People whose hand is weak after a stroke need to practise opening and closing it many times a day, at home or in a clinic, often alone. We want a soft, air-driven training glove for the right hand. It comes with a squeeze ball and a small pump unit that stands on the table. The glove must move a limp digit both ways, and must be able to hold some digits still while others train. The wearer should feel the ball in the palm. A stiff hand must go in without force.

The glove fits hands 140 to 175 mm long. On the reference hand the fingers lie 22 mm apart, the longest reaches 90 mm from its knuckle, and the joint axes lie 7 mm under the skin of the back.

The unit charges from a USB Type-C lead and takes the 3.5 mm jack plug of a separate mirror glove. If power fails, or the wearer hits a stop control, the hand must come free.

| Target | Value |
|---|---|
| Yearly volume | 20,000 |
| Assisted travel, finger joints from the knuckle out | at least 55, 65, 35° |
| Assisted travel, two thumb joints | at least 40, 45° |
| Torque at every joint, closing and opening, over the whole travel | at least 0.08 N·m |
| Torque at any joint, even with a control fault | at most 0.35 N·m |
| Light cup, shared by five digits | 0.2 kg |
| Closing all five digits | at most 10 s |
| Mass on the hand, without air lines | at most 160 g |
| Mass of everything | at most 1 kg |
| Pump unit with the glove connected, not charging | at most 220 × 155 × 75 mm |
| Free distance, wrist to unit | at least 0.8 m |
| Running time per charge | 1.5 h |
| Charging supply | 5 V, 10 W |

The designer's answer:

**Moving a limp digit both ways**

The digit must be driven at both ends of its travel: full curl when closing, straight when opening. The wearer must feel the ball in the palm, so the drive lies on the back.

| Way to drive it | At the brief's limits | Verdict |
|---|---|---|
| Air closes, a spring opens | The air drive below has 0.10 N·m left at full curl; a spring of 0.08 takes most of it | fails |
| Bellows on the back: pressure closes, suction opens | 0.10 N·m both ways | chosen |
| The same, valves on the hand | five valves of 13 g bring 135 g to 200 g | too heavy |
| The same, one pump per digit | four more pumps of 71 g bring 0.81 kg to 1.09 kg | too heavy |

So one pump and all valves stand on the table, and one air line runs to each digit.

**As thick as the finger spacing allows**

The folds are 18 mm across and the clips 18.8 mm, on fingers 22 mm apart. The effective area is π × 6.55² = 135 mm². That gives 10.8 N at the working 80 kPa and 8.8 N at 65 kPa of suction.

The glove bends level with its side seams, 18 mm under the bellows' axis. At the digit tips and the little finger's middle joint, stiff feet leave little free cloth, so it bends at its back, 13.5 mm under the axis. Suction turns the digit about the wearer's own joint, 12 + 1.5 + 7 = 20.5 mm down.

The worst closing case is the index tip at full curl. The bellows is then 30 mm longer than at mid-stroke, which costs about 3.1 N in the folds, and the stretched cloth pulls 6 N: (10.8 − 3.1) × 13.5 − 6 × 0.75 = 99 N·mm. The worst opening case is the straight little finger: (8.8 − 3.7) × 20.5 = 104 N·mm. Fold and cloth stiffness are estimates.

A 15 mm bellows with folds as deep has π × 5.05² = 80 mm² and 6.4 N. With the same fold stiffness it would leave the index knuckle (6.4 − 3.1) × 18 − 6 × 5.25 = 28 N·mm, which is too little.

**Cloth that grows along the back**

A full curl turns a finger 180°. The cloth's back lies 7.75 mm outside the joints, so it must grow π × 7.75 = 24 mm. The digits are therefore stretch neoprene with no tape along them. Hems and side seams give little and take the bellows' push. Each finger pocket is one blank folded over the tip, so no seam lies on the pad. The finger roots are bare on the palm side.

The cuff is sewn along the top only. It opens flat under the wrist, and a strap with a hook tab draws it shut.

**Keeping the bellows tight and round**

Each digit has one closed tube, so no clip or cap has to seal air. It is soft PVC with a 0.6 mm wall, blown in lengths at mid-stroke curl, with one length over each joint. Fourteen lengths come from nine moulds. A spigot is solvent-welded 7 mm deep in the next neck, and a flat sets its angle. A groove round each single-walled neck stiffens it against suction; that necks and folds keep their shape at 65 kPa is still to be tested.

The bellows lies on feet sewn to the cloth, and clips snap over it. At both ends the thrust acts 12 mm above the cloth and tries to tip the foot, so those feet have soles 24 and 22 mm long. The tip cap's end wall is slit, so that its legs can spread.

**One pump for five digits**

At full curl the index bellows holds about 23 mL at 80 kPa; straight and vented it holds 16 mL. With its line it takes 23 × 1.8 − 16 + 7 × 0.8 = 31 mL of free air. Five digits need about 155 mL. A pump of 3 L/min gives 50 mL/s freely but far less near 80 kPa, so I expect about 6 s.

Two three-way valves reverse the pump's duty. Five finger valves let a digit rest with its air trapped. A vent valve and a relief valve set to 90 kPa share the manifold.

**Letting go**

Finger and vent valves stand open without current. The red rocker breaks the 6 V feed of pump and valves, whatever the controller does. Controller, step-up and valve drivers are planned, but must still be added to the main board. Unlatching the air plug also frees the hand.

The highest torque is suction on a closed fist, where folds and cloth help: (8.8 + 3.1) × 20.5 + 6 × 7.75 = 290 N·mm.

**Lines and leads**

Five polyurethane tubes, 5 mm outside and 3 mm bore, are pushed on barbs. A block on the wrist clamps them, so a tug reaches the cuff and not the bellows, and fans them toward their digits. The plug has two latches of unequal width, so it fits one way only.

The glove has no wires. In the unit the plugs of stop switch and speaker fit neither each other's socket nor a valve's.

**Pieces and how they are made**

| Pieces | Material | Process and what it asks |
|---|---|---|
| Cuff, glove back, digit panels | neoprene | die-cut flat, then sewn |
| Bellows lengths | PVC | blow moulded; spigot ends drilled open |
| 22 clips, 5 tip caps, 5 inlets | PP, which bends to snap | injection moulded with 0.7 to 1° draft |
| 32 feet, air plug | acetal | injection moulded |
| Hose nipples | ABS | injection moulded, parted along the axis so the barb draws |
| Wrist block, socket, manifold, valve clamp, case | ABS | injection moulded; manifold trays welded |
| Plug boot, pump cradle | silicone | pressed |
| Ball, 65 mm over its spikes | TPE | two moulded halves, welded |
| Window | acrylic | laser-cut |
| Two boards | FR4 | placed and soldered |

Pump, valves, relief valve, sensor, two-cell battery, switch, speaker, tubes, webbing and screws are bought.

**Building and repairing it**

Feet are sewn on while the cloth lies flat, before the pockets are closed. Each bellows is welded up with its nipple and leak-tested, then laid on its feet and clipped down. Lines, wrist cover, plug and boot follow.

In the unit speaker and pump go in first, then the valve bank, its clamp, the main board and the battery, with the panel in the lid. A worn bellows comes off by pulling off its line and unsnapping its clips. The four case screws lie under the rubber feet, so these must be peeled off to open the case.

**Check against the brief**

| Target | Result |
|---|---|
| 20,000 a year | to be tested: moulded and die-cut pieces suit it, but 32 feet must be sewn on each glove, 640,000 a year, and the sewing time has to be worked out |
| Hands 140 to 175 mm | not shown: one size is drawn, for the reference hand. Where the joints of the smallest and largest hand lie under the bellows must be worked out; more sizes may be needed |
| Ball felt in the palm; stiff hand goes in | to be tested: only a 15 mm strap crosses the palm, and the cuff opens flat, but fingertips must slide into closed pockets; if curled fingers resist, the pockets must be made to open |
| Finger travel | laid out for 65, 75, 40°; to be tested on hands |
| Thumb travel | laid out for 45, 55°; to be tested on hands |
| At least 0.08 N·m | 0.10 calculated at the worst joint and end; to be tested |
| At most 0.35 N·m | 0.29 calculated; to be tested |
| 0.2 kg cup | 0.39 N × 90 mm = 0.035 N·m per finger, against about 0.1; to be tested |
| Closing in 10 s | about 6 s expected; to be tested |
| 160 g on the hand | about 135 g estimated; to be weighed |
| 1 kg in all | 0.81 to 0.87 kg estimated; to be weighed |
| Unit size | met: 193 × 138 × 66 mm over boot, rocker and feet |
| 0.8 m free | met: lines over 1.02 m, of which about 0.1 m lies on the hand |
| 1.5 h | met by calculation: 16.3 Wh × 0.85 / 6.2 W = 2.2 h with pump, all eight valves and panel on |
| 5 V, 10 W | to be tested: a 2 A input fuse and a 1 A charger are planned |
| USB Type-C and jack | to be tested: the case has both openings, but the two sockets are not drawn and must first be added to the main board |
| Digits held singly; hand free without power | to be tested: one valve per digit, open at rest like the vent valve |

These weak spots stay open:

- A fingertip presses with only about 0.11 / 0.09 = 1.2 N. The glove trains a hand but gives no firm grip, and a cup must rest in the fingers rather than be pinched. The buyer must say whether that is enough.
- Opening relies on all the vacuum the pump can draw, 65 kPa. The required 0.08 N·m alone takes 1000 × (80 / 20.5 + 3.7) / 135 = 56 kPa; if the folds prove stiffer, they must be softened or the pump changed.
- The blown wall may come out very thin in the fold crests. First-off parts must show that it holds, and for how many strokes, as no fatigue life is worked out. If it fails, the wall must be thicker or the folds shallower, and the torques reckoned anew.

design.py (build123d, millimetres) builds the pieces and their assembly, and ends with product, the parts list, where each made piece names the folder of its shop programs. Its other words: bodies: what moves as one, the first standing still; joins: how the copies of a body hold; joints: a tree, each at 0 in the pose drawn; cables: drawn only; order: each copy with the way it comes from, and how far; show: about six seconds of the product at work; stands: false if it is held, hung or bolted down; mounted: what a wall, door or bench holds; slings: cloth or cord fast to two bodies; yearly: how many are made in a year; spec: the ratings, loads, sizes and flows of such a product; drives: what moves each axis; tools: tool points with their payload. Part 1 of 3:

FILE: design.py
"""Soft pneumatic rehabilitation glove, right hand, with its squeeze ball and its pump unit."""

import functools
import math
from itertools import pairwise

from build123d import *


# ---- Bellows, clips and their feet. Depths count from the bellows' axis toward the wearer.
FOLD_R, ROOT_R, NECK_R = 9, 5.3, 6
FOLD_ROOT, FOLD_CREST, FOLD_DEPTH = 0.1, 0.32, 1  # the lands of a fold and its greatest depth, as shares of its pitch
BELLOWS_WALL, CREST_GAP = 0.6, 0.48  # soft PVC of 88 Shore A; the least room inside a crest
HOOP_R, HOOP_W, HOOP_LAND = 4.4, 5.6, 1.4  # a groove round each single-walled neck keeps it round under suction
GLUE_GAP, SPIGOT_END, SPIGOT_HOLE, SPIGOT_FLAT = 0.08, 3.2, 7, 0.6  # a length's spigot is solvent-welded 7 deep in the next one's neck, and a flat clocks it
FLAT_AT = Rot(30, 0, 0)  # clear of the parting line and of the clip's legs
WAIST_R = 3.5  # the tip cap's collar stands in a waist of the bellows
NIPPLE_D, NIPPLE_BORE, NIPPLE_FLANGE = 9, 6, (12, 1)
NOZZLE_R = NIPPLE_D / 2 + GLUE_GAP + BELLOWS_WALL
SPANS = {"short": (18, 9, 4), "medium": (24.5, 8, 6), "wide": (22, 13, 4), "arched": (23.5, 19, 5),  # clip to clip, bend, folds
         "long": (27.5, 23, 5), "gentle": (26, 12, 5), "tight": (26.5, 33, 5)}
CLIP_R, NECK_L, CLIP_W, TOE_DEPTH, CLIP_DRAFT = 9.4, 8, 7.6, 12.4, 1
RIBS, RIB_PITCH = 4, 1.8
CAP_L, CAP_ROUND, CAP_WALL, THUMB_INLET_L, INLET_NOSE = 10.5, 2.5, 1.4, 9.3, 6.3
CAP_SLIT = 1.2  # up the middle of a tip cap's end wall and collar, so that its legs can spread
WING_W, WING_T, WING_DEPTH, KEY_W, SNAP_PLAY = 13.8, 1.2, 9.8, 2, 0.1  # a clip's toes hook 0.8 under the wings of its foot
TOE_LAND, SADDLE, ROOT_SADDLE, STITCH_HOLE, STITCH_PITCH, STITCH_EDGE = 0.8, (7, 1.4), (4, 1.4), 1.4, (4.4, 6), 1.8
SOLE_W, ROOT_SOLE, TIP_SOLE, NAIL_R = 12, (-8.5, 15.5), (-6.7, 15), 70  # the long soles, from and to along the bellows, and the curve of the one on the nail
TUBE_D, TUBE_BORE = 5, 3
BARB_D, BARB_RISE, BARB_LEAD, BARB_L, BARB_BORE = 3.4, 0.2, 0.35, 6, 1.4  # for tube 5 x 3; the tip is smaller than the tube's bore

# ---- Digits: where the inlet stands, its heading below level, and the spans of bellows from there to the tip
DIGITS = {
    "index": (Pos(57, -22, 96.5) * Rot(-4, 0, 0), -13.5, ("short", "short", "medium", "long", "long", "long")),
    "middle": (Pos(38, 0, 104.5), -9, ("short", "wide", "arched", "gentle", "long", "long")),
    "ring": (Pos(39, 21.5, 101.5) * Rot(10, 0, 0), -10, ("short", "tight", "short", "long", "long", "long")),
    "little": (Pos(46, 44.5, 90.5) * Rot(10, 0, 0), -1, ("short", "tight", "short", "tight", "long")),
    "thumb": (Pos(77.5, -42.5, 83.5) * Rot(0, 0, 36) * Rot(0, -26, 0) * Rot(47, 0, 0), 0, ("gentle",) * 4),
}
FINGERS = ("index", "middle", "ring", "little")
ROOT_SPANS = 3  # in the length of bellows next to the inlet
# The glove bends level with its hems and side seams; where the feet leave little cloth free, it bends at its back, and the other spans give the length
AT_SEAM, AT_BACK = 18, 13.5
# Hinges: the span of bellows that lies over each joint of the wearer, the joint's travel, its bend as drawn, and the hinge's depth
HINGES = {
    "index": {"base": (2, 65, 18, AT_SEAM), "middle": (4, 75, 40, AT_SEAM), "tip": (5, 40, 22, AT_BACK)},
    "middle": {"base": (1, 65, 32, AT_SEAM), "middle": (4, 75, 38, AT_SEAM), "tip": (5, 40, 22, AT_BACK)},
    "ring": {"base": (1, 65, 45, AT_SEAM), "middle": (4, 75, 42, AT_SEAM), "tip": (5, 40, 22, AT_BACK)},
    "little": {"base": (1, 65, 45, AT_SEAM), "middle": (3, 75, 38, AT_BACK), "tip": (4, 40, 22, AT_BACK)},
    "thumb": {"base": (2, 45, 20, AT_SEAM), "tip": (3, 55, 18, AT_BACK)},
}
HINGE_SHARE, JOINT_DEPTH = 0.35, 20.5  # a hinge lies so far along its span; the wearer's joint lies so deep, in the middle of the digit

# ---- Cloth: neoprene faced with stretch jersey; cuff and glove back are faced with loop pile, on which hook tape holds
CLOTH, CREST = 1.5, 12  # thickness, and depth of a digit's back
KNUCKLE_X, CUFF_FRONT, CUFF_REAR, CUFF_SEAM_Y, BACK_HEM_Z = 31, 70, 132, 6, 60
BACK_LAP = 6  # the glove back runs on under the cuff
CUFF_SEAM_Z, CUFF_SLIT = 86, 4  # the halves are sewn along the top only, and gape by this angle under the wrist
ROOT_STRIP_W, ROOT_STRIP_ARCH, ROOT_STRIP_DIVE, ROOT_STRIP_END = 19, 11.5, 1.5, -0.15  # it ends in the pocket, so many spans from the clip at the mouth
MOUTH, MOUTH_SLANT, SEAM_DIP, SIDE_SEAMS = 8, 8, 0.6, (0, 10)
MOUTH_PLANE = Plane(Rot(0, -90 - MOUTH_SLANT, 0)).offset(-MOUTH)
# Finger pockets, a row at each place counted in spans from the clip at the mouth: half width, depth of seam, depth of pad. Middle and ring finger take the index's
POCKET_ROWS = {
    "index": [(-1, 11.6, 18, 30.5), (-0.75, 11.6, 18, 30.5), (-0.5, 11.6, 18, 30.5), (-0.25, 11.6, 18, 30.4), (0, 11.5, 18, 30.2), (0.25, 11.4, 17.9, 30), (0.5, 11.2, 17.8, 29.7), (0.75, 11, 17.7, 29.3),
              (1, 10.9, 17.5, 28.7), (1.25, 10.8, 17.4, 27.9), (1.5, 10.7, 17.2, 26.8), (1.75, 10.5, 17, 25.4), (1.95, 10.3, 16.8, 24), (2.1, 10, 16.6, 22.6)],
    "little": [(-1.1, 10.9, 17.5, 28), (-0.73, 10.9, 17.5, 28), (-0.36, 10.9, 17.5, 28), (0, 10.9, 17.5, 27.8), (0.33, 10.7, 17.4, 27.5), (0.67, 10.4, 17.3, 27),
               (1, 10.1, 17.2, 26.4), (1.25, 9.9, 17.1, 25.8), (1.5, 9.8, 16.9, 25), (1.75, 9.6, 16.8, 24), (1.95, 9.5, 16.7, 23.1), (2.1, 9.3, 16.6, 22.2)],
}
POCKET_TIP, POCKET_TIP_ROWS = 6.5, (22, 42, 60, 74, 83)
# Cuff: x, near side, far side, underside, top, height of the widest line, fullness
CUFF_ROWS = [(64, -45, 58, 17, 86.5, 44, 2.8), (76, -43, 56, 15.5, 86, 44, 2.75), (88, -39.5, 52, 15, 85, 45, 2.6), (100, -34.5, 47, 16.5, 84.5, 48, 2.5),
             (112, -29, 42, 22.5, 86, 53, 2.5), (124, -24.5, 38, 33, 87.2, 60, 2.5), (136, -22, 35, 45, 87.2, 66, 2.5)]
# Back of the hand: across, and its height at the knuckles and at the cuff
BACK_LINE = [(-33.2, 46, -33.8, 46), (-33.2, 56, -33.8, 56), (-33.2, 66, -33.8, 64), (-33, 75, -33.3, 70.5), (-32, 82, -31.5, 75.6), (-28, 86.6, -27.5, 78.7), (-22, 88, -21.5, 80.8), (-15, 85.8, -15, 81.2),
             (-8, 90.5, -8, 83.6), (0, 92.6, 0, 84.5), (7, 91.4, 8, 84.6), (14.5, 86.6, 15, 84.3), (23, 89.2, 22, 83.8), (30, 88, 29, 82.8), (37.5, 77.3, 36.5, 79.5), (46, 78.4, 42.5, 76.8),
             (53, 77.6, 47, 73.8), (56, 71, 51, 68), (57, 64, 53.7, 61), (57.3, 55, 55, 52), (57.4, 46, 55.2, 43)]
THUMB_SEAM_Y, THUMB_POCKET_X = -36, 26
THUMB_ROWS = [(88, 68, 86, 26.5, 7, 12, 0.57, 1.7), (77, 71.5, 77, 24, 7.5, 12, 0.58, 1.7), (65, 74, 67, 22, 8.3, 12, 0.6, 1.8), (52, 73, 58, 22, 10.3, 12, 0.62, 2), (41, 65, 50, 20, 15, 12, 0.62, 2.1), (30, 56, 42, 17, 17.3, 12, 0.63, 2.2),
              (20, 47.5, 34, 13, 17.5, 10, 0.65, 2.2), (11, 39.5, 26, 9.5, 16.3, 8, 0.68, 2.2), (3, 31.5, 19, 7, 14.3, 6.5, 0.68, 2.2),
              (-1.5, 21, 9.8, 6.2, 9.3, 5.3, 0.62, 2.1), (-0.3, 15.6, 5, 8.3, 5.2, 3.5, 0.56, 2), (1.3, 12.7, 2.5, 11.1, 1.1, 0.9, 0.5, 2)]
TAB_T, TAB_W, TAB_L, TAB_R, TAB_SKEW = 2, 23, 48, 28, -16
TAB_CORNERS = [(*list(Vector(u * TAB_W / 2, v * TAB_L / 2).rotate(Axis.Z, TAB_SKEW))[:2], TAB_W / 2 - 1 if v > 0 else 4) for u, v in ((-1, -1), (1, -1), (1, 1), (-1, 1))]
TAB_AT = Pos(89.5, -9, 42.5) * Rot(0, 0, 23) * Rot(0, -13, 0) * Rot(-73.5, 0, 0) * Rot(0, 0, -90)
CUFF_STRAP_X, CUFF_STRAP_Y, CUFF_STRAP_TOP = (84, 107), (-32, 30), 33  # from the far half, across the slit, to the tab
WEB_W, WEB_L, WEB_R, WEB_LAP = 35, 23, 75, 7  # its lower end lies under the palm strap's
WEB_CORNERS = [(-WEB_L / 2 - WEB_LAP, 0, 2), (WEB_L / 2, 0, 20), (WEB_L / 2, WEB_W, 9), (-WEB_L / 2 - WEB_LAP, WEB_W, 2)]
WEB_AT = Pos(28.5, 41.2, 68.5) * Rot(-96, 0, 0) * Rot(0, 0, -90)
PALM_W = 15
PALM_RUNS = [(3.5, 0, 0), (0, 10, 88), (30, 0, 0), (0, 150, 4), (31, 0, 0), (0, 8, 88), (5.4, 0, 0)]  # straight, or inner radius and angle
PALM_AT = Plane(origin=(43.5, -36.4, 65), x_dir=(0, 0, -1), z_dir=(0, 1, 0)).location
WEBBING = {"Palm strap": (PALM_W, round(sum(run + math.radians(angle) * (radius + CLOTH / 2) for run, radius, angle in PALM_RUNS))), "Cuff strap": (25, 65)}  # width and length

# ---- Ball: two like halves, welded at the equator
BALL_D, BALL_CORE_D, BALL_WALL, SPIKE_FOOT, SPIKE_TIP, SPIKE_RINGS = 65, 54, 1.8, 4, 1.2, 7

# ---- Wrist block; its origin lies on the middle line
BLOCK_AT = Pos(115.3, 5.5, 98.2) * Rot(0, -11, 0)
BLOCK_L, BLOCK_BASE_H, BLOCK_COVER_H = 28, 11, 6.8
BLOCK_W, BLOCK_R, BLOCK_WALL, BLOCK_RIB_X, BLOCK_SCREW_Y, BLOCK_SEAT = 48, 4, 1.6, 6, 17.6, 2.8
LINE_PITCH, LINE_SQUEEZE = 5.4, 0.4
FAN_PITCH, FAN, BELL_R = 8.3, 18, 15  # the lines fan out through the front wall, so far and so many degrees apart, in mouths that flare with this radius
LINES = ("thumb", "index", "middle", "ring", "little")
# The five lines go on as a flat bundle: its middle, its twist and its pitch
BUNDLE = [((148, 9, 105), -16, 5.6), ((166, 13, 106), -30, 5.8), ((190, 21, 102), -38, 6), ((216, 33, 89), -32, 6), ((240, 46, 63), -18, 6), ((268, 60, 26), -6, 6)]
# They are over a metre long, so that the hand moves freely; their slack lies on the table, out and back: from x, to x, at y
SLACK = [(325, 575, 68), (575, 385, 128)]

# ---- Pump unit, in its own frame with z = 0 under the case
UNIT_AT = Pos(495, 220, 3)
CASE_L, CASE_W, CASE_H, CASE_R, CASE_SPLIT, CASE_WALL, CASE_DRAFT, CASE_EDGE = 169, 133, 63, 34, 32, 2.2, 3, 6
LIP, LIP_H, RIB, DRAFT = 1, 2, 1.4, 0.7
FLOOR_FILLET = CASE_WALL / 2  # where the pump's fence and the pillars stand on the floor
PILLARS, PILLAR_TOP, PILLAR_BORE, PILLAR_SEAT = [(x, y) for x in (-62, 62) for y in (-44, 44)], 48, 6.2, 2.4
FOOT_D, FOOT_H = 12, 3
WINDOW_L, WINDOW_W, WINDOW_R, WINDOW_T = 149, 113, 24, 1
CEILING = CASE_H - WINDOW_T - CASE_WALL
SMALL_SCREW, CASE_SCREW = (2.2, 4.2, 1.8), (2.9, 5.5, 2.4)  # thread, head, head height
PILOT, CLEAR, BOSS_D = 0.8, 0.3, 4.8
BANK_X, BANK_Y, BANK_Z, VALVE_PITCH = 8, -14, 12, 16
VALVE_L, VALVE_W, VALVE_H, VALVE_HEAD, STEM_D, STEM_L, VALVE_PIN = 20, 15, 13, (9, 4), 3, 6, (3.8, 5.3)
MANIFOLD_L, MANIFOLD_DEPTH, MANIFOLD_REACH, MANIFOLD_WALL = 82, 6, 11, 2
VALVE_RING, PLUG_RING, RING_SQUEEZE, RING_ROOM = (3, 1), (3, 1.5), 0.22, 1.4  # O-rings, bore and cord; squeeze and groove width as shares of the cord
STEM_SHOULDER = (4.3, 1)  # it keeps a valve's O-ring down in its seat
SERVICE = ("sensor", "relief", "suction", "pressure", "vent")  # the manifold's second row
CLAMP_T, CLAMP_BOSSES = 2, [(BANK_X + side * (MANIFOLD_REACH + VALVE_L + 3.2), BANK_Y + k * VALVE_PITCH) for side in (-1, 1) for k in (-1.5, 1.5)]
CLAMP_Z = BANK_Z + VALVE_H / 2
BATTERY_X, BATTERY_L, BATTERY_W, BATTERY_H, PAD_T, PAD_SQUEEZE = -2, 68, 37.4, 18.8, 1, 0.3
BATTERY_Z = CLAMP_Z + CLAMP_T + PAD_T - PAD_SQUEEZE
STRAP_W, STRAP_T, STRAP_SPAN, STRAP_Z = 12, 3, 76, BATTERY_Z + BATTERY_H
STRAP_BOSSES = [(BATTERY_X, BANK_Y + side * STRAP_SPAN / 2) for side in (-1, 1)]
PAD_CORNERS = [(u * 12, v * 28, 2) for u, v in ((-1, -1), (1, -1), (1, 1), (-1, 1))]
PUMP_AT, CRADLE_T, CRADLE_H, CRADLE_GRIP, FENCE_H, FENCE_R = (-44, 44.5), 2.5, 13, 0.3, 9, 1.5
PUMP_PAD_T, PUMP_PAD_SQUEEZE, HOLD_DOWN_D = 3, 1, 14
PUMP_PAD_CORNERS = [(u * 8, v * 8, 2) for u, v in ((-1, -1), (1, -1), (1, 1), (-1, 1))]
VENT_AT, VENT_L, VENT_W, VENT_PITCH, VENTS = (60, 2), 18, 2, 4.5, 5
PUMP_L, PUMP_W, PUMP_H, PUMP_MOTOR, PUMP_NOZZLE, NOZZLE_D, NOZZLE_BORE, NOZZLE_Y, NOZZLE_Z, PUMP_TAB = 51, 24.3, 40, 24.2, 30.7, 4, 2.2, 4.9, 37.6, 9
SPEAKER_AT, SPEAKER_LIFT, GRILLE_HOLE = (-56, 0), 1, 2.5
SPEAKER_D = 28  # outside diameter
SPEAKER_H = 5  # depth over all
SPEAKER_RIM = 2  # width of the gasket on the rim
SPEAKER_RIM_H = 0.6  # gasket thickness
SPEAKER_TRAY = 2.6  # basket depth, rim to floor
SPEAKER_FLOOR = 22  # diameter of the basket's floor
SPEAKER_CUP = 13.5  # magnet cup diameter
SPEAKER_VENT = 2.2  # vents in the floor
PORT_PITCH, SPIGOT_D, SPIGOT_L, GROOVE_D, GROOVE_Z, PORT_BOSS = 9, 5.1, 6.5, 3.1, 4, 7.8
SOCKET_FACE, SOCKET_FLANGE, SOCKET_REACH, SOCKET_RIB_L = (60, 13, 2.4), (64, 17.5, 1.6), 9, 16
PLUG_W, PLUG_H, PLUG_L, PLUG_PLATE, RAIL_T, RAIL_LIP = 47.6, 11, 17.5, 2.6, 1.6, 0.6
BOOT_END, BOOT_H = 24, 9
LATCH_T, LATCH_GAP, LATCH_ROOT, LATCH_HOOK, LATCH_WIDTHS = 1.4, 1.5, 15, 0.8, {-1: 9, 1: 6.5}  # unequal latches key the plug; a pinch of 7 N frees it
SOCKET_AT = Plane(origin=(-CASE_L / 2 + 0.5, 0, CASE_SPLIT), x_dir=(0, 1, 0), z_dir=(1, 0, 0)).location
# Stop switch, a rocker of the 21 x 15 size for a cut-out of 19.2 x 13: rim, body, cut-out, tabs
STOP_RIM, STOP_BODY, STOP_CUT, STOP_TABS, STOP_TAB, STOP_TILT = (21, 15, 2), (18.9, 12.7, 12.5), (19.2, 13), (0, 7), (0.8, 4.8, 7.5), 10
STOP_AT = Plane(origin=(28, -CASE_W / 2, CASE_SPLIT), x_dir=(1, 0, 0), z_dir=(0, -1, 0)).location
BOARD_T, BOARD_R, BOARD_HOLE = 1.6, 2, 2.5
MAIN_BOARD, MAIN_Z, MAIN_HOLES = (22, -38, 81.5, 34), 28.8, [(48, -21), (48, 25), (76, -28), (76, 26)]
USB_Y, USB_OPENING, JACK_Y, JACK_OPENING = -10, (13, 7), 9, 10.5  # for a USB Type-C plug and a 3.5 mm jack plug
JACK_X, JACK_PEGS, PEG_HOLE = 75.3, (-2.23, 4.78), 1.5  # jack socket PJ-320D
SENSOR_AT, SENSOR_SIZE, SENSOR_PORT = (46, -32.5), (7, 3.5), (3, 6.5)  # XGZP6859D
SENSOR_BORE, SENSOR_TUBE_BORE, SENSOR_BEND = 1, 2.5, 8
# JST series: pitch, a socket's length beyond its outer pins, its width and height, height with the plug in, amperes.
# Of the two-way leads, stop switch and speaker each have a series of their own, so that neither fits the other's socket or a coil's
JST = {"PH": (2, 3.9, 4.5, 6, 8, 2), "XH": (2.5, 4.9, 5.75, 7, 9.8, 3), "ZH": (1.5, 3, 3.5, 4.5, 5.6, 1)}
LEAD_SERIES, STOP_SERIES, SPEAKER_SERIES = "PH", "XH", "ZH"
BATTERY_SERIES, BATTERY_WIRE = "XH", 1.3  # the pack's three-way plug, and its thin-walled AWG 22 wires
COIL_PLUGS = dict(zip(("thumb", "index", "suction", "middle", "pressure", "ring", "vent", "little", "pump"), ((26, -33.5 + 7.9 * k, 90) for k in range(9))))
BATTERY_PLUG, SPEAKER_PLUG, RIBBON_PLUG, STOP_PLUG = (57, 30, 0), (67, 30, 0), (64, -33.5, 0), (41, 24.5, 0)
PANEL_BOARD, PANEL_Z, PANEL_HOLES = (-52, -38, 52, 26), 51.6, [(x, y) for x in (-47, 47) for y in (-16, 20)]
PANEL_PLUG = (38, -10, 90)
DISPLAY_AT, DISPLAY_OPENING, LAMP_Y, LAMP_PITCH, LAMPS = (0, 11), (52, 21), -6, 5, 12
KEYS, KEY_D = [(20 * k, -30) for k in range(-2, 3)], 10


# ======== Paths and skins

def ahead(place, run, turn=0.0):
    """A place (x, z, heading) moved on along an arc. Heading 0 is toward -X, and it rises as the digit curls."""
    x, z, heading = place
    chord = run * math.sin(half := math.radians(turn / 2)) / half if turn else run
    way = math.radians(heading + turn / 2)
    return x - chord * math.cos(way), z - chord * math.sin(way), heading + turn


def arc_run(chord, turn):
    return chord * math.radians(turn / 2) / math.sin(math.radians(turn / 2))


def folded_run(kind):
    """The corrugated part of a span, between its two straight necks."""
    pitch, turn, _ = SPANS[kind]
    return arc_run(pitch - NECK_L * math.cos(math.radians(turn / 2)), turn)


def along(kinds, count, start=(0, 0, 0)):
    """The place that lies count spans on from start; before the first and past the last, the curve runs on."""
    for k, kind in enumerate(kinds):
        pitch, turn, _ = SPANS[kind]
        share = count - k if k == len(kinds) - 1 else min(count - k, 1)
        start = ahead(start, arc_run(pitch, turn) * share, turn * share)
        if count <= k + 1:
            break
    return start


def frame(place):
    return Pos(place[0], 0, place[1]) * Rot(0, -place[2], 0)


def point(place, y, depth):
    way = math.radians(place[2])
    return Vector(place[0] + depth * math.sin(way), y, place[1] - depth * math.cos(way))


def station(digit, count):
    """The frame of the clip that stands count spans from the inlet."""
    root, heading, kinds = DIGITS[digit]
    return root * frame(along(kinds, count, (0, 0, heading)))


def oval(count, fullness, start=0, end=360):
    """Points of a unit oval; fullness 2 is a circle, 3 is squarer."""
    turns = [math.radians(start + (end - start) * k / count) for k in range(count)]
    return [(math.cos(t) / r, math.sin(t) / r) for t in turns for r in [(abs(math.cos(t)) ** fullness + abs(math.sin(t)) ** fullness) ** (1 / fullness)]]


def inset(rows, wall):
    """The same rows, each still flat, on a surface that lies wall further in."""
    out = []
    for i, row in enumerate(rows):
        before, after = rows[max(i - 1, 0)], rows[min(i + 1, len(rows) - 1)]
        centre = sum(row, Vector()) / len(row)
        axis = sum(((a - centre).cross(b - centre) for a, b in zip(row, row[1:] + row[:1])), Vector()).normalized()
        way = math.copysign(1, axis.dot(after[0] - before[0] + after[len(row) // 2] - before[len(row) // 2]))
        normals = [((row[(j + 1) % len(row)] - p).normalized() + (p - row[j - 1]).normalized()).cross(after[j] - before[j]).normalized() * way for j, p in enumerate(row)]
        shift = -wall * sum(n.dot(axis) for n in normals) / len(row)
        flats = [n - axis * n.dot(axis) for n in normals]
        out.append([p + axis * shift + f * ((-wall - shift * n.dot(axis)) / f.dot(f)) for p, n, f in zip(row, normals, flats)])
    return out


def skin(rows, wall=0.0, seams=()):
    """A smooth solid through closed rows of points, less wall all round. At the points listed in seams it has a crease."""
    tip = max((p - rows[-1][0]).length for p in rows[-1]) < 3 * CLOTH  # the last row of a closed tip has no room inside
    wires = []
    for row in inset(rows, wall)[:len(rows) - tip] if wall else rows:
        runs = [(row + row)[a:b + 1] for a, b in pairwise([*seams, seams[0] + len(row)])] if seams else [row]
        wires.append(Wire([Edge.make_spline(run, periodic=not seams, parameters=list(range(len(run) + (not seams)))) for run in runs]))
    return Solid.make_loft(wires)


def room(low, high):
    """The box at which a panel of cloth is trimmed."""
    return Solid.make_box(*(b - a for a, b in zip(low, high)), Plane(origin=low))


def cloth_panel(rows, trim, seams=(), at=Plane.XY):
    """The part of a cloth skin that lies in the box trim, seen from the plane at."""
    with BuildPart() as panel:
        add(at.to_local_coords(skin(rows, 0, seams)))
        add(room(*trim), mode=Mode.INTERSECT)
        add(at.to_local_coords(skin(rows, CLOTH, seams)), mode=Mode.SUBTRACT)
    return panel.part


def patch(corners):
    """A flat outline from its corners, each with its radius."""
    with BuildSketch() as outline:
        Polygon(*(corner[:2] for corner in corners), align=None)
        for x, y, radius in corners:
            fillet(outline.vertices().sort_by_distance((x, y, 0))[0], radius)
    return outline.sketch


def rolled(outline, radius, thickness):
    """A flat outline, rolled up about the Y axis; its x = 0 hangs lowest."""
    def rays(r):
        edges = [[e.position_at(k / 8) for k in range(9)] for e in outline.edges()]
        return Wire([Edge.make_spline([Vector(r * math.tan(p.X / (radius + thickness / 2)), p.Y, -r) for p in points]) for points in edges])
    with BuildPart() as sheet:
        with BuildSketch(Plane.XZ):
            Circle(radius + thickness)
            Circle(radius, mode=Mode.SUBTRACT)
        extrude(amount=100, both=True)
        add(Solid.make_loft([rays(0.7 * radius), rays(radius + thickness + 1)], ruled=True), mode=Mode.INTERSECT)
    return sheet.part


def band(runs, width, thickness):
    """A strip that starts along +X on z = 0 and curls upward: each run is straight, or an arc of an inner radius and an angle."""
    with BuildPart() as strip:
        with BuildSketch(Plane.XZ):
            with BuildLine():
                ends = []
                for lift in (0, thickness):
                    at, way = Vector(0, lift), Vector(1, 0)
                    for straight, radius, angle in runs:
                        run = JernArc(at, way, radius + thickness - lift, angle) if angle else Line(at, at + way * straight)
                        at, way = run @ 1, run % 1
                    ends.append(at)
                Line((0, 0), (0, thickness))
                Line(*ends)
            make_face()
        extrude(amount=-width)
    return strip.part


# ======== Digits

def bellows_rings(kinds, root, tip):
    """Place and radius of each turn of the outline, from the first clip on. It starts in a nozzle or a neck, and ends in a bulb or a spigot."""
    half, collar, clip = NECK_L / 2, KEY_W / 2 - 0.2, (0, 0, 0)
    spigot, cap_end = NECK_R - BELLOWS_WALL - GLUE_GAP, CAP_L - CLIP_W / 2 - CAP_WALL - 0.3
    neck = [(-half, NECK_R), (-HOOP_W / 2, NECK_R), (-HOOP_LAND / 2, HOOP_R), (HOOP_LAND / 2, HOOP_R), (HOOP_W / 2, NECK_R), (half, NECK_R)]
    bulb = [(-half, WAIST_R), (-collar, WAIST_R), (0.4 - collar, NECK_R), (cap_end - 1.5, NECK_R), (cap_end, NECK_R - 1.5)]
    rings = [(ahead(clip, d), NOZZLE_R if root else NECK_R) for d in (-CLIP_W / 2, half)]
    for k, kind in enumerate(kinds):
        _, turn, folds = SPANS[kind]
        run, start = folded_run(kind), ahead(clip, half)
        valley = max(ROOT_R, FOLD_R - FOLD_DEPTH * run / folds)
        fold = ((FOLD_ROOT / 2, valley), ((1 - FOLD_CREST) / 2, FOLD_R), ((1 + FOLD_CREST) / 2, FOLD_R), (1 - FOLD_ROOT / 2, valley))
        rings += [(ahead(start, run * (n + u) / folds, turn * (n + u) / folds), r) for n in range(folds) for u, r in fold][1:-1]
        clip = ahead(ahead(start, run, turn), half)
        end = neck if k < len(kinds) - 1 else bulb if tip else [(-half, spigot), (SPIGOT_END, spigot)]
        rings += [(ahead(clip, d), r) for d, r in end]
    return rings


def thinned(profile, side, wall):
    """The profile of the inside, a wall further in: open at its start, shut at its end. Where a crest is too narrow for its land, it ends lower, where its flanks are CREST_GAP apart."""
    ways = [(b - a).normalized() for a, b in pairwise(profile)]
    lines = [(a + Vector(0, side, 0).cross(t) * -wall, t) for a, t in zip(profile, ways)]

    def meet(first, second):
        (a, t), (b, u) = first, second
        return a + t * ((b - a).cross(u).Y / t.cross(u).Y)

    points = [lines[0][0] - ways[0], *(meet(*pair) for pair in pairwise(lines)), lines[-1][0] + profile[-1] - profile[-2] - ways[-1] * wall]
    for k in range(1, len(points) - 2):
        if (points[k + 1] - points[k]).dot(ways[k]) < CREST_GAP:
            peak = meet(lines[k - 1], lines[k + 1])
            points[k], points[k + 1] = peak - ways[k - 1] * (back := CREST_GAP / 2 / ways[k - 1].dot(ways[k])), peak + ways[k + 1] * back
    return points


def bellows_form(kinds, root, tip, wall=0.0):
    """The outside of a length, or what lies a wall further in: ruled from ring to ring, with a flat on each end that meets another length."""
    turns, reach = bellows_rings(kinds, root, tip), CLIP_W / 2 + 0.7 * wall
    profiles = {side: [point(place, 0, -side * r) for place, r in turns] for side in (1, -1)}
    outer, inner = (thinned(profile, side, wall) if wall else profile for side, profile in profiles.items())
    rings = [Edge.make_circle((a - b).length / 2, Plane((a + b) / 2, a - b, (a - b).cross(Vector(0, 1, 0)))) for a, b in zip(outer, inner)]
    with BuildPart() as form:
        add(Solid(Shell([Face(Wire([rings[0]])), *(Face.make_surface_from_curves(*pair) for pair in pairwise(rings)), Face(Wire([rings[-1]]))])).fix())
        if not root:
            add(FLAT_AT * room((-reach, NECK_R - SPIGOT_FLAT - wall, -NECK_R), (NECK_L, FOLD_R, NECK_R)), mode=Mode.SUBTRACT)
        if not tip:
            end, spigot = turns[-1]
            add(frame(end) * FLAT_AT * room((-1, spigot - SPIGOT_FLAT - wall, -NECK_R), (SPIGOT_END + reach + 0.1, FOLD_R, NECK_R)), mode=Mode.SUBTRACT)
    return form.part


def spigot_face(kinds):
    return Plane(frame(bellows_rings(kinds, False, False)[-1][0]) * Rot(0, -90, 0))


def make_bellows(kinds, root, tip):
    """One blown length. A digit's lengths are welded into one closed tube, so no clip, cap or inlet has air in it."""
    with BuildPart() as bellows:
        add(bellows_form(kinds, root, tip))
        add(bellows_form(kinds, root, tip, BELLOWS_WALL), mode=Mode.SUBTRACT)
        if not tip:
            with Locations(spigot_face(kinds)):
                Cylinder(SPIGOT_HOLE / 2, 4 * BELLOWS_WALL, mode=Mode.SUBTRACT)
    return bellows.part


def barb(d=BARB_D):
    """A barbed nipple, along +Z from its root."""
    r = d / 2
    with BuildPart() as stem:
        with BuildSketch(Plane.XZ):
            Polygon((0, 0), (r, 0), (r, BARB_L - 3), (r + BARB_RISE, BARB_L - 2.6), (r - 0.05, BARB_L - 0.5), (r - BARB_LEAD, BARB_L), (0, BARB_L), align=None)
        revolve(axis=Axis.Z)
    return stem.part


def make_hose_nipple():
    """Its plain end is solvent-welded in the bellows' nozzle, and fills it all through the inlet's seat; its flange bears on the inlet's back"""
    flange_d, flange_t = NIPPLE_FLANGE
    with BuildPart() as nipple:
        Cylinder(flange_d / 2, flange_t, align=(Align.CENTER, Align.CENTER, Align.MIN))
        Cylinder(NIPPLE_D / 2, CLIP_W, align=(Align.CENTER, Align.CENTER, Align.MAX))
        chamfer(nipple.edges().group_by(Axis.Z)[0] + nipple.edges().group_by(Axis.Z)[-1], 0.4)
        with Locations((0, 0, flange_t)):
            add(barb())
        add([post((0, 0), -CLIP_W, -0.5, NIPPLE_BORE), post((0, 0), -1, flange_t + BARB_L, BARB_BORE)], mode=Mode.SUBTRACT)
    return nipple.part


def arch(x, radius, half=CLIP_R, low=TOE_DEPTH):
    """A section at x: a round top about the bellows' axis, and straight sides down to that half width and depth."""
    with BuildSketch(Plane.YZ.offset(x)) as outline:
        with BuildLine():
            top = ThreePointArc((-radius, 0), (0, radius), (radius, 0))
            Polyline(top @ 1, (half, -low), (-half, -low), top @ 0)
        make_face()
    return outline.sketch


def seat(x, radius):
    return arch(x, radius + SNAP_PLAY, radius + SNAP_PLAY, WING_DEPTH)


def collar_seat(x, radius):
    """A keyhole, through whose throat a waist or nozzle of the bellows snaps."""
    with BuildSketch(Plane.YZ.offset(x)) as keyhole:
        Circle(radius + SNAP_PLAY)
        Trapezoid(2 * radius + 2.2, WING_DEPTH, 80, align=(Align.CENTER, Align.MAX))
    return keyhole.sketch


def clip_room(x, side, top_seat, reach):
    """The room in one half of a clip, from its parting at x toward that side: a seat, a way down between bevelled toes, and grooves for the foot's wings."""
    gap, groove, top = NECK_R + SNAP_PLAY, WING_W / 2 + SNAP_PLAY, WING_DEPTH - WING_T - SNAP_PLAY
    leg = [(gap, -top), (gap, -WING_DEPTH - SNAP_PLAY - TOE_LAND), (groove + 0.2, -TOE_DEPTH), (groove + 0.2, -TOE_DEPTH - 1)]
    with BuildPart() as hollow:
        extrude(top_seat, reach, dir=(side, 0, 0), taper=-CLIP_DRAFT)
        with BuildSketch(Plane.YZ.offset(x)):
            Polygon(*leg[::-1], *((-y, z) for y, z in leg), align=None)
        extrude(amount=side * reach, taper=-CLIP_DRAFT)
        with BuildSketch(Plane.YZ.offset(side * KEY_W / 2)):  # the web that stays between the grooves keys the clip to its foot
            with Locations((0, WING_T / 2 - WING_DEPTH)):
                Rectangle(2 * groove, WING_T + 2 * SNAP_PLAY)
        extrude(amount=side * reach, taper=-CLIP_DRAFT)
    return hollow.part


def make_clip():
    """A stiff arch that goes over a neck of the bellows and snaps on a foot, with 18 N."""
    with BuildPart() as clip:
        extrude(arch(0, CLIP_R), CLIP_W / 2, both=True, taper=CLIP_DRAFT)
        chamfer([e for end in clip.faces().filter_by(Axis.X) for e in end.edges() if e.center().Z > -WING_DEPTH], 0.4)
        add([clip_room(0, side, seat(0, NECK_R), CLIP_W) for side in (-1, 1)], mode=Mode.SUBTRACT)
    return clip.part


def make_ribbed_clip():
    with BuildPart() as clip:
        add(make_clip())
        with BuildSketch(Plane.YZ.offset(-RIB_PITCH * (RIBS - 2) / 2 - 0.3)) as groove:
            Circle(CLIP_R + 1)
            Circle(CLIP_R - 0.6, mode=Mode.SUBTRACT)
            Rectangle(3 * CLIP_R, 2 * CLIP_R, align=(Align.CENTER, Align.MIN), mode=Mode.INTERSECT)
        for k in range(RIBS - 1):
            extrude(groove.sketch.moved(Pos(k * RIB_PITCH, 0, 0)), 0.6, dir=(1, 0, 0), mode=Mode.SUBTRACT)
    return clip.part


def fitting_form(side, length, nose=None):
    """The outside of an end fitting, with its collar on that side. Its back is rounded, or tapers to a nose."""
    x, back = side * KEY_W / 2, side * (CLIP_W / 2 - length)
    with BuildPart() as form:
        extrude(arch(x, CLIP_R), (CLIP_W - KEY_W) / 2, dir=(side, 0, 0), taper=CLIP_DRAFT)
        if nose:
            loft([arch(x, CLIP_R), arch(back, nose, CLIP_R - 0.1, TOE_DEPTH - 0.1)], ruled=True)
        else:
            extrude(arch(x, CLIP_R), abs(back - x), dir=(-side, 0, 0), taper=CLIP_DRAFT)
            fillet(form.faces().sort_by_distance((back, 0, 0))[0].edges().filter_by(lambda e: e.center().Z > -WING_DEPTH), CAP_ROUND)
    return form.part


def bulb_room(depth=TOE_DEPTH + 1):
    """The room between a tip cap's collar and its end wall, which opens toward the foot."""
    radius, flare, end = NECK_R + 2 * SNAP_PLAY + 0.05, math.tan(math.radians(DRAFT)), CLIP_W / 2 - CAP_L + CAP_WALL
    with BuildPart() as hollow:
        extrude(arch(0, radius, radius + depth * flare, depth), CAP_L, both=True)
        with BuildSketch(Plane.XZ):
            with Locations(((end + KEY_W / 2) / 2, -depth)):
                Trapezoid(KEY_W / 2 - end + 2 * (depth + CLIP_R) * flare, depth + CLIP_R, 90 - DRAFT, align=(Align.CENTER, Align.MIN))
        extrude(amount=CLIP_R, both=True, mode=Mode.INTERSECT)
    return hollow.part


def make_tip_cap():
    """A clip with a slit end wall. Its collar stands in the bellows' waist: the last fold pushes on it, and the bulb pulls."""
    x, back, form = KEY_W / 2, CLIP_W / 2 - CAP_L, fitting_form(1, CAP_L)
    with BuildPart() as cap:
        add(form)
        add([clip_room(x, 1, collar_seat(x, WAIST_R), CAP_L), clip_room(x, -1, seat(x, NECK_R), CAP_L)], mode=Mode.SUBTRACT)
        add(form & room((back - 1, -CLIP_R, WING_T + 0.5 - WING_DEPTH), (back + 2 * CAP_WALL, CLIP_R, CLIP_R)))
        add(bulb_room(), mode=Mode.SUBTRACT)
        with BuildSketch(Plane.YZ.offset(x)):
            with Locations((0, (NECK_R - TOE_DEPTH) / 2)):
                SlotOverall(NECK_R + TOE_DEPTH, CAP_SLIT, rotation=90)
        extrude(amount=CAP_L, both=True, taper=-DRAFT, mode=Mode.SUBTRACT)
    return cap.part


def make_inlet(length=CLIP_W, nose=INLET_NOSE):
    """A clip that holds the nozzle where the nipple fills it: the first fold pushes on its front, and the nipple's flange pulls on its back."""
    x = -KEY_W / 2
    with BuildPart() as inlet:
        add(fitting_form(-1, length, nose))
        add([clip_room(x, -1, collar_seat(x, NOZZLE_R), length), clip_room(x, 1, seat(x, NOZZLE_R), length)], mode=Mode.SUBTRACT)
    return inlet.part


def make_thumb_inlet():
    with BuildPart() as inlet:
        add(make_inlet(THUMB_INLET_L, None))
        extrude(seat(CLIP_W / 2, NIPPLE_FLANGE[0] / 2 + 0.3), THUMB_INLET_L - CLIP_W, dir=(1, 0, 0), taper=-CLIP_DRAFT, mode=Mode.SUBTRACT)  # for the flange
    return inlet.part


def stitch_rows(ends=None):
    """Two rows under the clip; a long sole has one more at each end, and one half way along its tail."""
    front, rear = -STITCH_PITCH[0] / 2, STITCH_PITCH[0] / 2
    return [ends[0] + STITCH_EDGE, front, rear, (rear + ends[1] - STITCH_EDGE) / 2, ends[1] - STITCH_EDGE] if ends else [front, rear]


def sole_outline(ends, depth=CREST):
    with BuildSketch(Plane.XY.offset(-depth)) as outline:
        with Locations((sum(ends) / 2, 0)):
            RectangleRounded(ends[1] - ends[0], SOLE_W, 2.5)
    return outline.sketch


def foot_on(sole, rows, carries, saddle=SADDLE):
    """A foot is sewn on like a button, before the bellows is there. Its saddle carries a neck of that radius"""
    with BuildPart() as foot:
        add(sole)
        chamfer(foot.faces().sort_by_distance((0, 0, -CREST))[0].edges(), 0.5)
        with BuildSketch(Plane.XY.offset(-WING_DEPTH)):
            Rectangle(CLIP_W, WING_W)
            with Locations((0, WING_W / 2), (0, -WING_W / 2)):
                Rectangle(KEY_W + 2 * SNAP_PLAY, WING_W - SOLE_W, mode=Mode.SUBTRACT)  # for the clip's keys
        extrude(amount=WING_T)
        add(rib((0, 0), saddle, -WING_DEPTH, -carries - SNAP_PLAY / 2))
        with Locations([(x, side * STITCH_PITCH[1] / 2) for x in rows for side in (-1, 1)]):
            Hole(STITCH_HOLE / 2, 2 * CREST)
    return foot.part


def flat_sole(ends):
    with BuildPart() as sole:
        extrude(sole_outline(ends), CREST - WING_DEPTH)
    return sole.part


def make_sewn_foot():
    return foot_on(flat_sole((-CLIP_W / 2, CLIP_W / 2)), stitch_rows(), NECK_R)


def make_root_foot():
    """Under each inlet: its long sole lies on the back of the hand, and bears the bellows' tilt there"""
    return foot_on(flat_sole(ROOT_SOLE), stitch_rows(ROOT_SOLE), NOZZLE_R, ROOT_SADDLE)


def nail_curve(lift):
    """A roll across the digit, whose top lies so far over the cloth on the nail."""
    return Solid.make_cylinder(NAIL_R + lift, 2 * WING_W, Plane((0, -WING_W, -CREST - NAIL_R), (0, 0, -1), (0, 1, 0)))


def make_tip_foot():
    """Under each tip cap: its long sole follows the digit's last bone, and bears the bellows' tilt there"""
    with BuildPart() as sole:
        extrude(sole_outline(TIP_SOLE, WING_DEPTH), -CREST)
        add(nail_curve(CREST - WING_DEPTH + 0.2), mode=Mode.INTERSECT)
        add(nail_curve(0), mode=Mode.SUBTRACT)
    return foot_on(sole.part, stitch_rows(TIP_SOLE), NECK_R)


def mouth_clip(digit):
    """The first of the three clips on a finger's pocket."""
    return len(DIGITS[digit][2]) - 2


def pocket_place(digit, count, start=(0, 0, 0)):
    """The place on a finger's pocket, so many spans from the clip at its mouth."""
    before, *kinds = DIGITS[digit if digit in POCKET_ROWS else "index"][2][-3:]
    return along([before] if count < 0 else kinds, count, start)


def pocket_rows(digit):
    """A finger's pocket, from the clip at its mouth: a shallow back and a deep pad meet in a seam on each side."""
    rows = [(pocket_place(digit, count), *sizes, CREST, 1) for count, *sizes in POCKET_ROWS[digit]]
    rows += [(ahead(rows[-1][0], POCKET_TIP * math.sin(t)), *rows[-1][1:5], math.cos(t)) for t in map(math.radians, POCKET_TIP_ROWS)]
    out = []
    for place, half, seam, pad, crest, size in rows:
        loop = [(half * u, -(seam - crest) * v) for u, v in oval(10, 3, 0, 180)] + [(half * u, (seam - pad) * v) for u, v in oval(12, 2.2, 180, 360)]
        out.append([point(place, (y - math.copysign(SEAM_DIP, y) * (k in SIDE_SEAMS)) * size, seam + d * size) for k, (y, d) in enumerate(loop)])
    return out


def make_pocket(digit):
    """One blank, folded over the fingertip and sewn along both sides, so that no seam lies on the pad. It stands on its mouth."""
    return cloth_panel(pocket_rows(digit), ((-80, -20, 0), (80, 20, 80)), SIDE_SEAMS, MOUTH_PLANE)


def root_strip_place(digit, count):
    """The place on a finger's back, so many spans from the clip at the pocket's mouth."""
    _, heading, kinds = DIGITS[digit]
    start, mouth = (0, 0, heading), mouth_clip(digit)
    return along(kinds, mouth + count, start) if count < -0.7 else pocket_place(digit, count, along(kinds, mouth, start))


def root_strip_rows(digit):
    """The cloth over a finger's bare root: an arch from the back of the hand that dives into the pocket's mouth."""
    rows, half = [], ROOT_STRIP_W / 2 + CLOTH + 0.3 - 0.6 * (digit == "little")
    for count in (k / 3 for k in range(-3 * mouth_clip(digit) - 1, 3)):
        place, dive = root_strip_place(digit, count), ROOT_STRIP_DIVE * min(max(1.8 * (count + 1), 0), 1)
        rows.append([point(place, half * u, CREST + dive + ROOT_STRIP_ARCH * (1 - v * (1 if v > 0 else 0.6))) for u, v in oval(16, 2.4, 270, 630)])
    return rows


def root_strip_trim(digit):
    end, half = root_strip_place(digit, ROOT_STRIP_END), ROOT_STRIP_W / 2 - 0.6 * (digit == "little")
    low = (point(end, 0, CREST).X, -half, -100) if end[2] < 45 else (-100, -half, point(end, 0, 19).Z)
    return low, (KNUCKLE_X - DIGITS[digit][0].position.X, half, 30)


def make_root_strip(digit):
    return cloth_panel(root_strip_rows(digit), root_strip_trim(digit)).solids().sort_by(Axis.Z)[-1]


# ======== Hand

def cuff_rows():
    return [[Vector(x, CUFF_SEAM_Y + u * (far - CUFF_SEAM_Y if u > 0 else CUFF_SEAM_Y - near), wide + v * (top - wide if v > 0 else wide - low)) for u, v in oval(24, full, 45, 405)]
            for x, near, far, low, top, wide, full in CUFF_ROWS]


def cuff_plane(side):
    return Plane(origin=(0, CUFF_SEAM_Y, CUFF_SEAM_Z), x_dir=(1, 0, 0), z_dir=(0, side, math.tan(math.radians(CUFF_SLIT / 2))))


def make_cuff_half(side):
    return cloth_panel(cuff_rows(), ((CUFF_FRONT, -120, 0), (CUFF_REAR, 120, 80)), at=cuff_plane(side))


def cuff_strap_plane():
    return Plane(origin=(0, 0, CUFF_STRAP_TOP), x_dir=(1, 0, 0), z_dir=(0, 0, -1))


def make_cuff_strap():
    """It is sewn to the far half and draws the slit shut; with its tab pulled off, the cuff opens flat and the hand is laid in."""
    (front, rear), (near, far) = CUFF_STRAP_X, CUFF_STRAP_Y
    return cloth_panel(inset(cuff_rows(), -CLOTH), ((front, -far, 0), (rear, -near, CUFF_STRAP_TOP)), at=cuff_strap_plane())


def make_cuff_tab():
    """The hook-faced end of the cuff strap, which holds anywhere on the loop face of the thumb side."""
    return rolled(patch(TAB_CORNERS), TAB_R, TAB_T)


def back_rows():
    rows = []
    for share in (k / 6 for k in range(-1, 9)):
        fall = min(max((share - 0.15) / 0.85, 0), 1)
        s = fall ** 2 * (3 - 2 * fall)
        x = KNUCKLE_X + share * (CUFF_FRONT - KNUCKLE_X)
        rows.append([Vector(x, y, 34) for y in (30, 10, -10)] + [Vector(x, y0 + (y1 - y0) * s, z0 + (z1 - z0) * s) for y0, z0, y1, z1 in BACK_LINE])
    return rows


def make_glove_back():
    """Its whole outside is loop pile, so the web strap's hooks hold wherever the hand's girth brings them."""
    return cloth_panel(back_rows(), ((KNUCKLE_X, -60, BACK_HEM_Z), (CUFF_FRONT + BACK_LAP, 80, 120)))


def thumb_rows():
    rows = []
    for x0, z0, x1, z1, near, far, crown, full in THUMB_ROWS:
        loop = [(crown + u * (1 - crown if u > 0 else crown), v * (near if v > 0 else far)) for u, v in oval(20, full, 270, 630)]
        rows.append([Vector(x0 + (x1 - x0) * s, THUMB_SEAM_Y - h, z0 + (z1 - z0) * s) for s, h in loop])
    return rows


def thumb_plane(side):
    return Plane(origin=(0, THUMB_SEAM_Y, 0), x_dir=(1, 0, 0), z_dir=(0, side, 0))


def make_thumb_back():
    """One panel from the cuff to the thumb's tip."""
    return cloth_panel(thumb_rows(), ((-20, -120, 0), (CUFF_FRONT, 120, 40)), at=thumb_plane(-1))


def make_thumb_pocket_half():
    """The thumb's pad, sewn to its back along the sides."""
    return cloth_panel(thumb_rows(), ((-20, -120, 0), (THUMB_POCKET_X, 120, 40)), at=thumb_plane(1))


def make_web_strap():
    """The round, hook-faced end of the palm strap, which comes up between thumb and index and holds on the glove back's loop pile."""
    return rolled(patch(WEB_CORNERS), WEB_R, CLOTH)


def make_palm_strap():
    return band(PALM_RUNS, PALM_W, CLOTH)


def spike_places():
    """Rings of spikes from the pole to the equator, every other one turned by half a step."""
    step = 90 / (SPIKE_RINGS - 1)
    counts = [max(1, round(360 / step * math.sin(math.radians(k * step)))) for k in range(SPIKE_RINGS)]
    return [Rot(0, 0, 360 * (j + k % 2 / 2) / count) * Rot(0, k * step, 0) for k, count in enumerate(counts) for j in range(count)]


def make_ball_half():
    with BuildPart() as half:
        Sphere(BALL_CORE_D / 2, rotation=(0, 45 / (SPIKE_RINGS - 1), 0))
        with Locations([place * Pos(0, 0, BALL_CORE_D / 2 - 0.5) for place in spike_places()]):
            Cone(SPIKE_FOOT / 2, SPIKE_TIP / 2, (BALL_D - BALL_CORE_D) / 2 + 0.5, align=(Align.CENTER, Align.CENTER, Align.MIN), rotation=(0, 0, 45))
        Sphere(BALL_CORE_D / 2 - BALL_WALL, mode=Mode.SUBTRACT)
        split(bisect_by=Plane.XY)
    return half.part


# ======== Wrist block and air lines

def post(at, z0, z1, d, draft=DRAFT):
    """A round boss or hole, d across at z1 and wider toward z0."""
    high = abs(z1 - z0)
    cone = Solid.make_cone(d / 2 + high * math.tan(math.radians(draft)), d / 2, high) if draft else Solid.make_cylinder(d / 2, high)
    return cone.moved(Pos(*at, z0) * Rot(180 * (z1 < z0), 0, 0))


def rib(at, size, z0, z1, draft=DRAFT):
    """A rib that has that size at its top z1, and grows toward its root z0."""
    return Solid.make_loft([Wire.make_rect(*(s + 2 * abs(z - z1) * math.tan(math.radians(draft)) for s in size), Plane(origin=(*at, z))) for z in (z0, z1)], ruled=True)


def tub(length, width, radius, z0, z1, draft, edge):
    """A solid with round corners that narrows from its rim at z0 to its rounded end at z1."""
    with BuildPart() as solid:
        with BuildSketch(Plane.XY.offset(z0)):
            RectangleRounded(length, width, radius)
        extrude(amount=z1 - z0, taper=draft)
        if edge:
            fillet(solid.edges().group_by(Axis.Z)[0 if z1 < z0 else -1], edge)
    return solid.part


BLOCK_SCREWS = [(BLOCK_RIB_X, -BLOCK_SCREW_Y), (BLOCK_RIB_X, BLOCK_SCREW_Y)]


def block_form(height):
    return tub(BLOCK_L, BLOCK_W, BLOCK_R, 0, height, 2, 2)


def block_mouth(lane):
    """Where a line passes the front wall, aimed toward its digit."""
    return Pos((BLOCK_WALL - BLOCK_L) / 2, lane * FAN_PITCH) * Rot(0, 0, -lane * FAN)

def bell_mouth():
    """A way for a line along X, which flares toward both ends."""
    with BuildPart() as mouth:
        with BuildSketch(Plane.XZ):
            Rectangle(2 * TUBE_D, TUBE_D, align=(Align.CENTER, Align.MIN))
            with Locations((0, TUBE_D / 2 + 0.1 + BELL_R)):
                Circle(BELL_R, mode=Mode.SUBTRACT)
        revolve(axis=Axis.X)
    return mouth.part


def block_half(height):
    """A shell. Its rib and its rear wall grip the lines where they run straight, in notches a little smaller than they are; the front wall only guides them."""
    floor = height - math.copysign(BLOCK_WALL, height)
    with BuildPart() as half:
        add(block_form(height))
        add(tub(BLOCK_L - 2 * BLOCK_WALL, BLOCK_W - 2 * BLOCK_WALL, BLOCK_R - BLOCK_WALL, 0, floor, 2, 0.6), mode=Mode.SUBTRACT)
        add(rib((BLOCK_RIB_X, 0), (1, 2 * BLOCK_SCREW_Y), (floor + height) / 2, 0, 0.5))
        with BuildSketch(Plane.YZ):
            with GridLocations(LINE_PITCH, 1, len(LINES), 1):
                Circle((TUBE_D - LINE_SQUEEZE) / 2)
        extrude(amount=BLOCK_L, mode=Mode.SUBTRACT)
        add([block_mouth(lane) * bell_mouth() for lane in range(-2, 3)], mode=Mode.SUBTRACT)
    return half.part


def make_block_base():
    """It is sewn on the cuff. Its inside is"""
    floor = BLOCK_WALL - BLOCK_BASE_H
    with BuildPart() as base:
        add(block_half(-BLOCK_BASE_H))
        for x, y in BLOCK_SCREWS:
            add(post((x, y), floor - 0.5, 0, 4.6))
            add(rib((x, y + math.copysign(3.5, y)), (1, 3.6), floor - 0.5, -1))
            add(post((x, y), 0, 0.8, 3.6))  # locates the cover
            add(post((x, y), 1, floor - 0.4, PILOT * SMALL_SCREW[0] - 0.1, 0.6), mode=Mode.SUBTRACT)
        with Locations((-4, 0, -BLOCK_BASE_H)), GridLocations(10, 6, 2, 3):
            Cylinder(0.9, 3 * BLOCK_WALL, mode=Mode.SUBTRACT)  # for the stitches
    return base.part


def cover_wells():
    return [post(at, BLOCK_COVER_H + 1, BLOCK_SEAT, SMALL_SCREW[1] + 0.3, 1) for at in BLOCK_SCREWS]


def make_block_cover():
    with BuildPart() as cover:
        add(block_half(BLOCK_COVER_H))
        for at in BLOCK_SCREWS:
            add(post(at, BLOCK_COVER_H - 1, 0, 7))
            add(post(at, -1, 1, 3.8), mode=Mode.SUBTRACT)
            add(post(at, 0, BLOCK_SEAT + 1, SMALL_SCREW[0] + CLEAR, 0), mode=Mode.SUBTRACT)
        add(cover_wells(), mode=Mode.SUBTRACT)
    return cover.part


def spot(place, x=0, y=0, z=0):
    return (place * Pos(x, y, z)).position


def way(place, x=0, y=0, z=0):
    return spot(place, x, y, z) - place.position


def hose_path(straights, ways):
    """It runs straight from a to b where it sits on a nipple or in a clamp, and in pairs of tangent arcs through the points of ways between."""
    with BuildLine() as path:
        Line(*straights[0])
        for (a, b), points, (c, d) in zip(straights, ways, straights[1:]):
            points = [b, *map(Vector, points), c]
            tangents = [b - a, *((q - p).normalized() + (r - q).normalized() for p, q, r in zip(points, points[1:], points[2:])), d - c]
            for (p, t), (q, u) in pairwise(zip(points, map(Vector.normalized, tangents))):
                span, lead = q - p, (q - p).dot(t + u)
                arm = span.dot(span) / (lead + math.sqrt(lead ** 2 + 2 * (1 - t.dot(u)) * span.dot(span)))
                first = TangentArc(p, (p + q + (t - u) * arm) / 2, tangent=t)
                TangentArc(first @ 1, q, tangent=first % 1)
            Line(c, d)
    return path.wire()


def hose(straights, ways, bore=TUBE_BORE):
    with BuildPart() as tube:
        with BuildSketch(Plane(origin=straights[0][0], z_dir=straights[0][1] - straights[0][0])):
            Circle(TUBE_D / 2)
            Circle(bore / 2, mode=Mode.SUBTRACT)
        sweep(path=hose_path(straights, ways))
    return tube.part


def nipple_place(digit):
    return station(digit, 0) * Pos(CLIP_W / 2, 0, 0) * Rot(0, 90, 0)


def air_line_way(digit):
    lane, inlet, plug = LINES.index(digit) - 2, nipple_place(digit), UNIT_AT * SOCKET_AT
    middles = [spot(BLOCK_AT, BLOCK_L / 2), *(Vector(at) for at, _, _ in BUNDLE), Vector(SLACK[0][0], SLACK[0][2], TUBE_D / 2)]
    bundle = []
    for before, after, (at, twist, pitch) in zip(middles, middles[2:], BUNDLE):
        run = (after - before).normalized()
        bundle.append(Vector(at) + Vector(0, 0, 1).cross(run).normalized().rotate(Axis((0, 0, 0), run), twist) * lane * pitch)
    slack = [[Vector(x, y + math.copysign(LINE_PITCH, end - start) * lane, TUBE_D / 2) for x in (start, end)] for start, end, y in SLACK]
    mouth, (rib_at, rear) = BLOCK_AT * block_mouth(lane), (spot(BLOCK_AT, x, lane * LINE_PITCH) for x in (BLOCK_RIB_X - 1.5, BLOCK_L / 2))
    block = [(spot(mouth, -0.5), spot(mouth, 0.5)), (rib_at, rear)] if lane else [(spot(mouth, -0.5), rear)]
    on_nipple = spot(inlet, z=NIPPLE_FLANGE[1] + 0.1), spot(inlet, z=NIPPLE_FLANGE[1] + BARB_L)
    on_plug = spot(plug, lane * PORT_PITCH, z=-BOOT_END), spot(plug, lane * PORT_PITCH, z=-PLUG_PLATE - 0.2)
    return [on_nipple, *block, *slack, on_plug], [[]] * len(block) + [bundle, [], []]


def make_air_line(digit):
    return hose(*air_line_way(digit))


# ======== Plug and socket: x along the five ports, z into the case

PORTS = [(lane * PORT_PITCH, 0) for lane in range(-2, 3)]
SOCKET_T = SOCKET_FACE[2] + SOCKET_FLANGE[2]


def ring_seat(ring, shaft):
    """The bore in which an O-ring is squeezed on that shaft."""
    return shaft + 2 * ring[1] * (1 - RING_SQUEEZE)


def make_plug():
    """Five barbs between two rails, five grooved spigots, and a latch arm on each rail"""
    edge, catch = PLUG_W / 2, SOCKET_T + 0.25
    inner, arm, back = edge - RAIL_T, edge + LATCH_GAP, edge + LATCH_GAP + LATCH_T
    rail = [(edge, 0), (edge, -PLUG_L), (inner, -PLUG_L), (inner - RAIL_LIP, 1.5 - PLUG_L), (inner - RAIL_LIP, -LATCH_ROOT), (inner, -LATCH_ROOT), (inner, -PLUG_PLATE)]
    pad = [(back, -9), (back + 0.8, -8), (back + 0.8, -4), (back, -3)]
    hook = [(back, catch), (back + LATCH_HOOK, catch), (back + LATCH_HOOK, catch + 0.8), (back - 0.4, catch + 3), (arm, catch + 3)]
    latch = [(arm, -LATCH_ROOT), (edge - 0.5, -LATCH_ROOT), (edge - 0.5, -PLUG_L), (back - 1, -PLUG_L), (back, 1 - PLUG_L), *pad, *hook]
    with BuildPart() as plug:
        with BuildSketch(Plane.XZ):
            Polygon(*rail[::-1], *((-x, z) for x, z in rail), align=None)
        extrude(amount=PLUG_H / 2, both=True, taper=DRAFT)
        for side, width in LATCH_WIDTHS.items():
            with BuildSketch(Plane.XZ):
                Polygon(*[(side * x, z) for x, z in latch][::side], align=None)
            extrude(amount=width / 2, both=True, taper=DRAFT)
        for at in PORTS:
            add(Pos(*at, 0.1 - PLUG_PLATE) * Rot(180, 0, 0) * barb())
            with BuildSketch(Plane.XZ.shift_origin((*at, 0))):
                r, low, high = SPIGOT_D / 2, GROOVE_Z - RING_ROOM * PLUG_RING[1] / 2, GROOVE_Z + RING_ROOM * PLUG_RING[1] / 2
                Polygon((0, -1), (r, -1), (r, low), (GROOVE_D / 2, low), (GROOVE_D / 2, high), (r, high), (r, SPIGOT_L - 0.4), (r - 0.4, SPIGOT_L), (0, SPIGOT_L), align=None)
            revolve(axis=Axis((*at, 0), (0, 0, 1)))
        add([post(at, end, 0, BARB_BORE, 0.6) for at in PORTS for end in (SPIGOT_L + 1, -PLUG_L)], mode=Mode.SUBTRACT)
    return plug.part


def boot_holes():
    """Each has a funnel for its line, grips it, and is wider where the barb swells it."""
    grip = TUBE_D - LINE_SQUEEZE
    return [post(at, 0, -BOOT_END - 1, grip, 0) + post(at, 0, -PLUG_PLATE - BARB_L - 1, TUBE_D + 0.8, 0) + post(at, -BOOT_END - 1, 1.5 - BOOT_END, grip, 20) for at in PORTS]


def make_plug_boot():
    """It is threaded on the five lines first, slid up once they sit on their barbs, and snaps between the plug's rails"""
    wide, shoulder = PLUG_W - 2 * RAIL_T, 0.1 - LATCH_ROOT
    with BuildPart() as boot:
        add(tub(wide, BOOT_H, 1, -PLUG_PLATE, shoulder, 0, 0))
        add(tub(wide - 2 * RAIL_LIP, BOOT_H, 3, shoulder, -BOOT_END, 0, 0.6))
        add(boot_holes(), mode=Mode.SUBTRACT)
    return boot.part


def latch_windows():
    near, far = PLUG_W / 2 + 0.1, PLUG_W / 2 + LATCH_GAP + LATCH_T + 0.15
    return [rib((side * (near + far) / 2, 0), (far - near, width + 0.4), 0, SOCKET_T, 1) for side, width in LATCH_WIDTHS.items()]


def make_socket():
    seat = ring_seat(PLUG_RING, GROOVE_D)
    with BuildPart() as socket:
        add(tub(*SOCKET_FACE[:2], 3, SOCKET_FACE[2], 0, 1, 0))
        add(tub(*SOCKET_FLANGE[:2], 2, SOCKET_FACE[2], SOCKET_T, 1, 0))
        for at in PORTS:
            add(post(at, SOCKET_T, SOCKET_REACH, PORT_BOSS, 1))
            add(Pos(*at, SOCKET_REACH) * barb())
            add(post(at, 0, SPIGOT_L + 0.7, seat - 0.05, 0.5), mode=Mode.SUBTRACT)
            add(post(at, 0, 1, seat, 20), mode=Mode.SUBTRACT)  # leads the O-ring in
            add(post(at, 0, SOCKET_REACH + BARB_L, BARB_BORE, 0.6), mode=Mode.SUBTRACT)
        add(latch_windows(), mode=Mode.SUBTRACT)
    return socket.part


# ======== Case

def case_form(end, inset=0.0, edge=CASE_EDGE):
    return tub(CASE_L - 2 * inset, CASE_W - 2 * inset, CASE_R - inset, CASE_SPLIT, end, CASE_DRAFT, edge - inset if edge else 0)
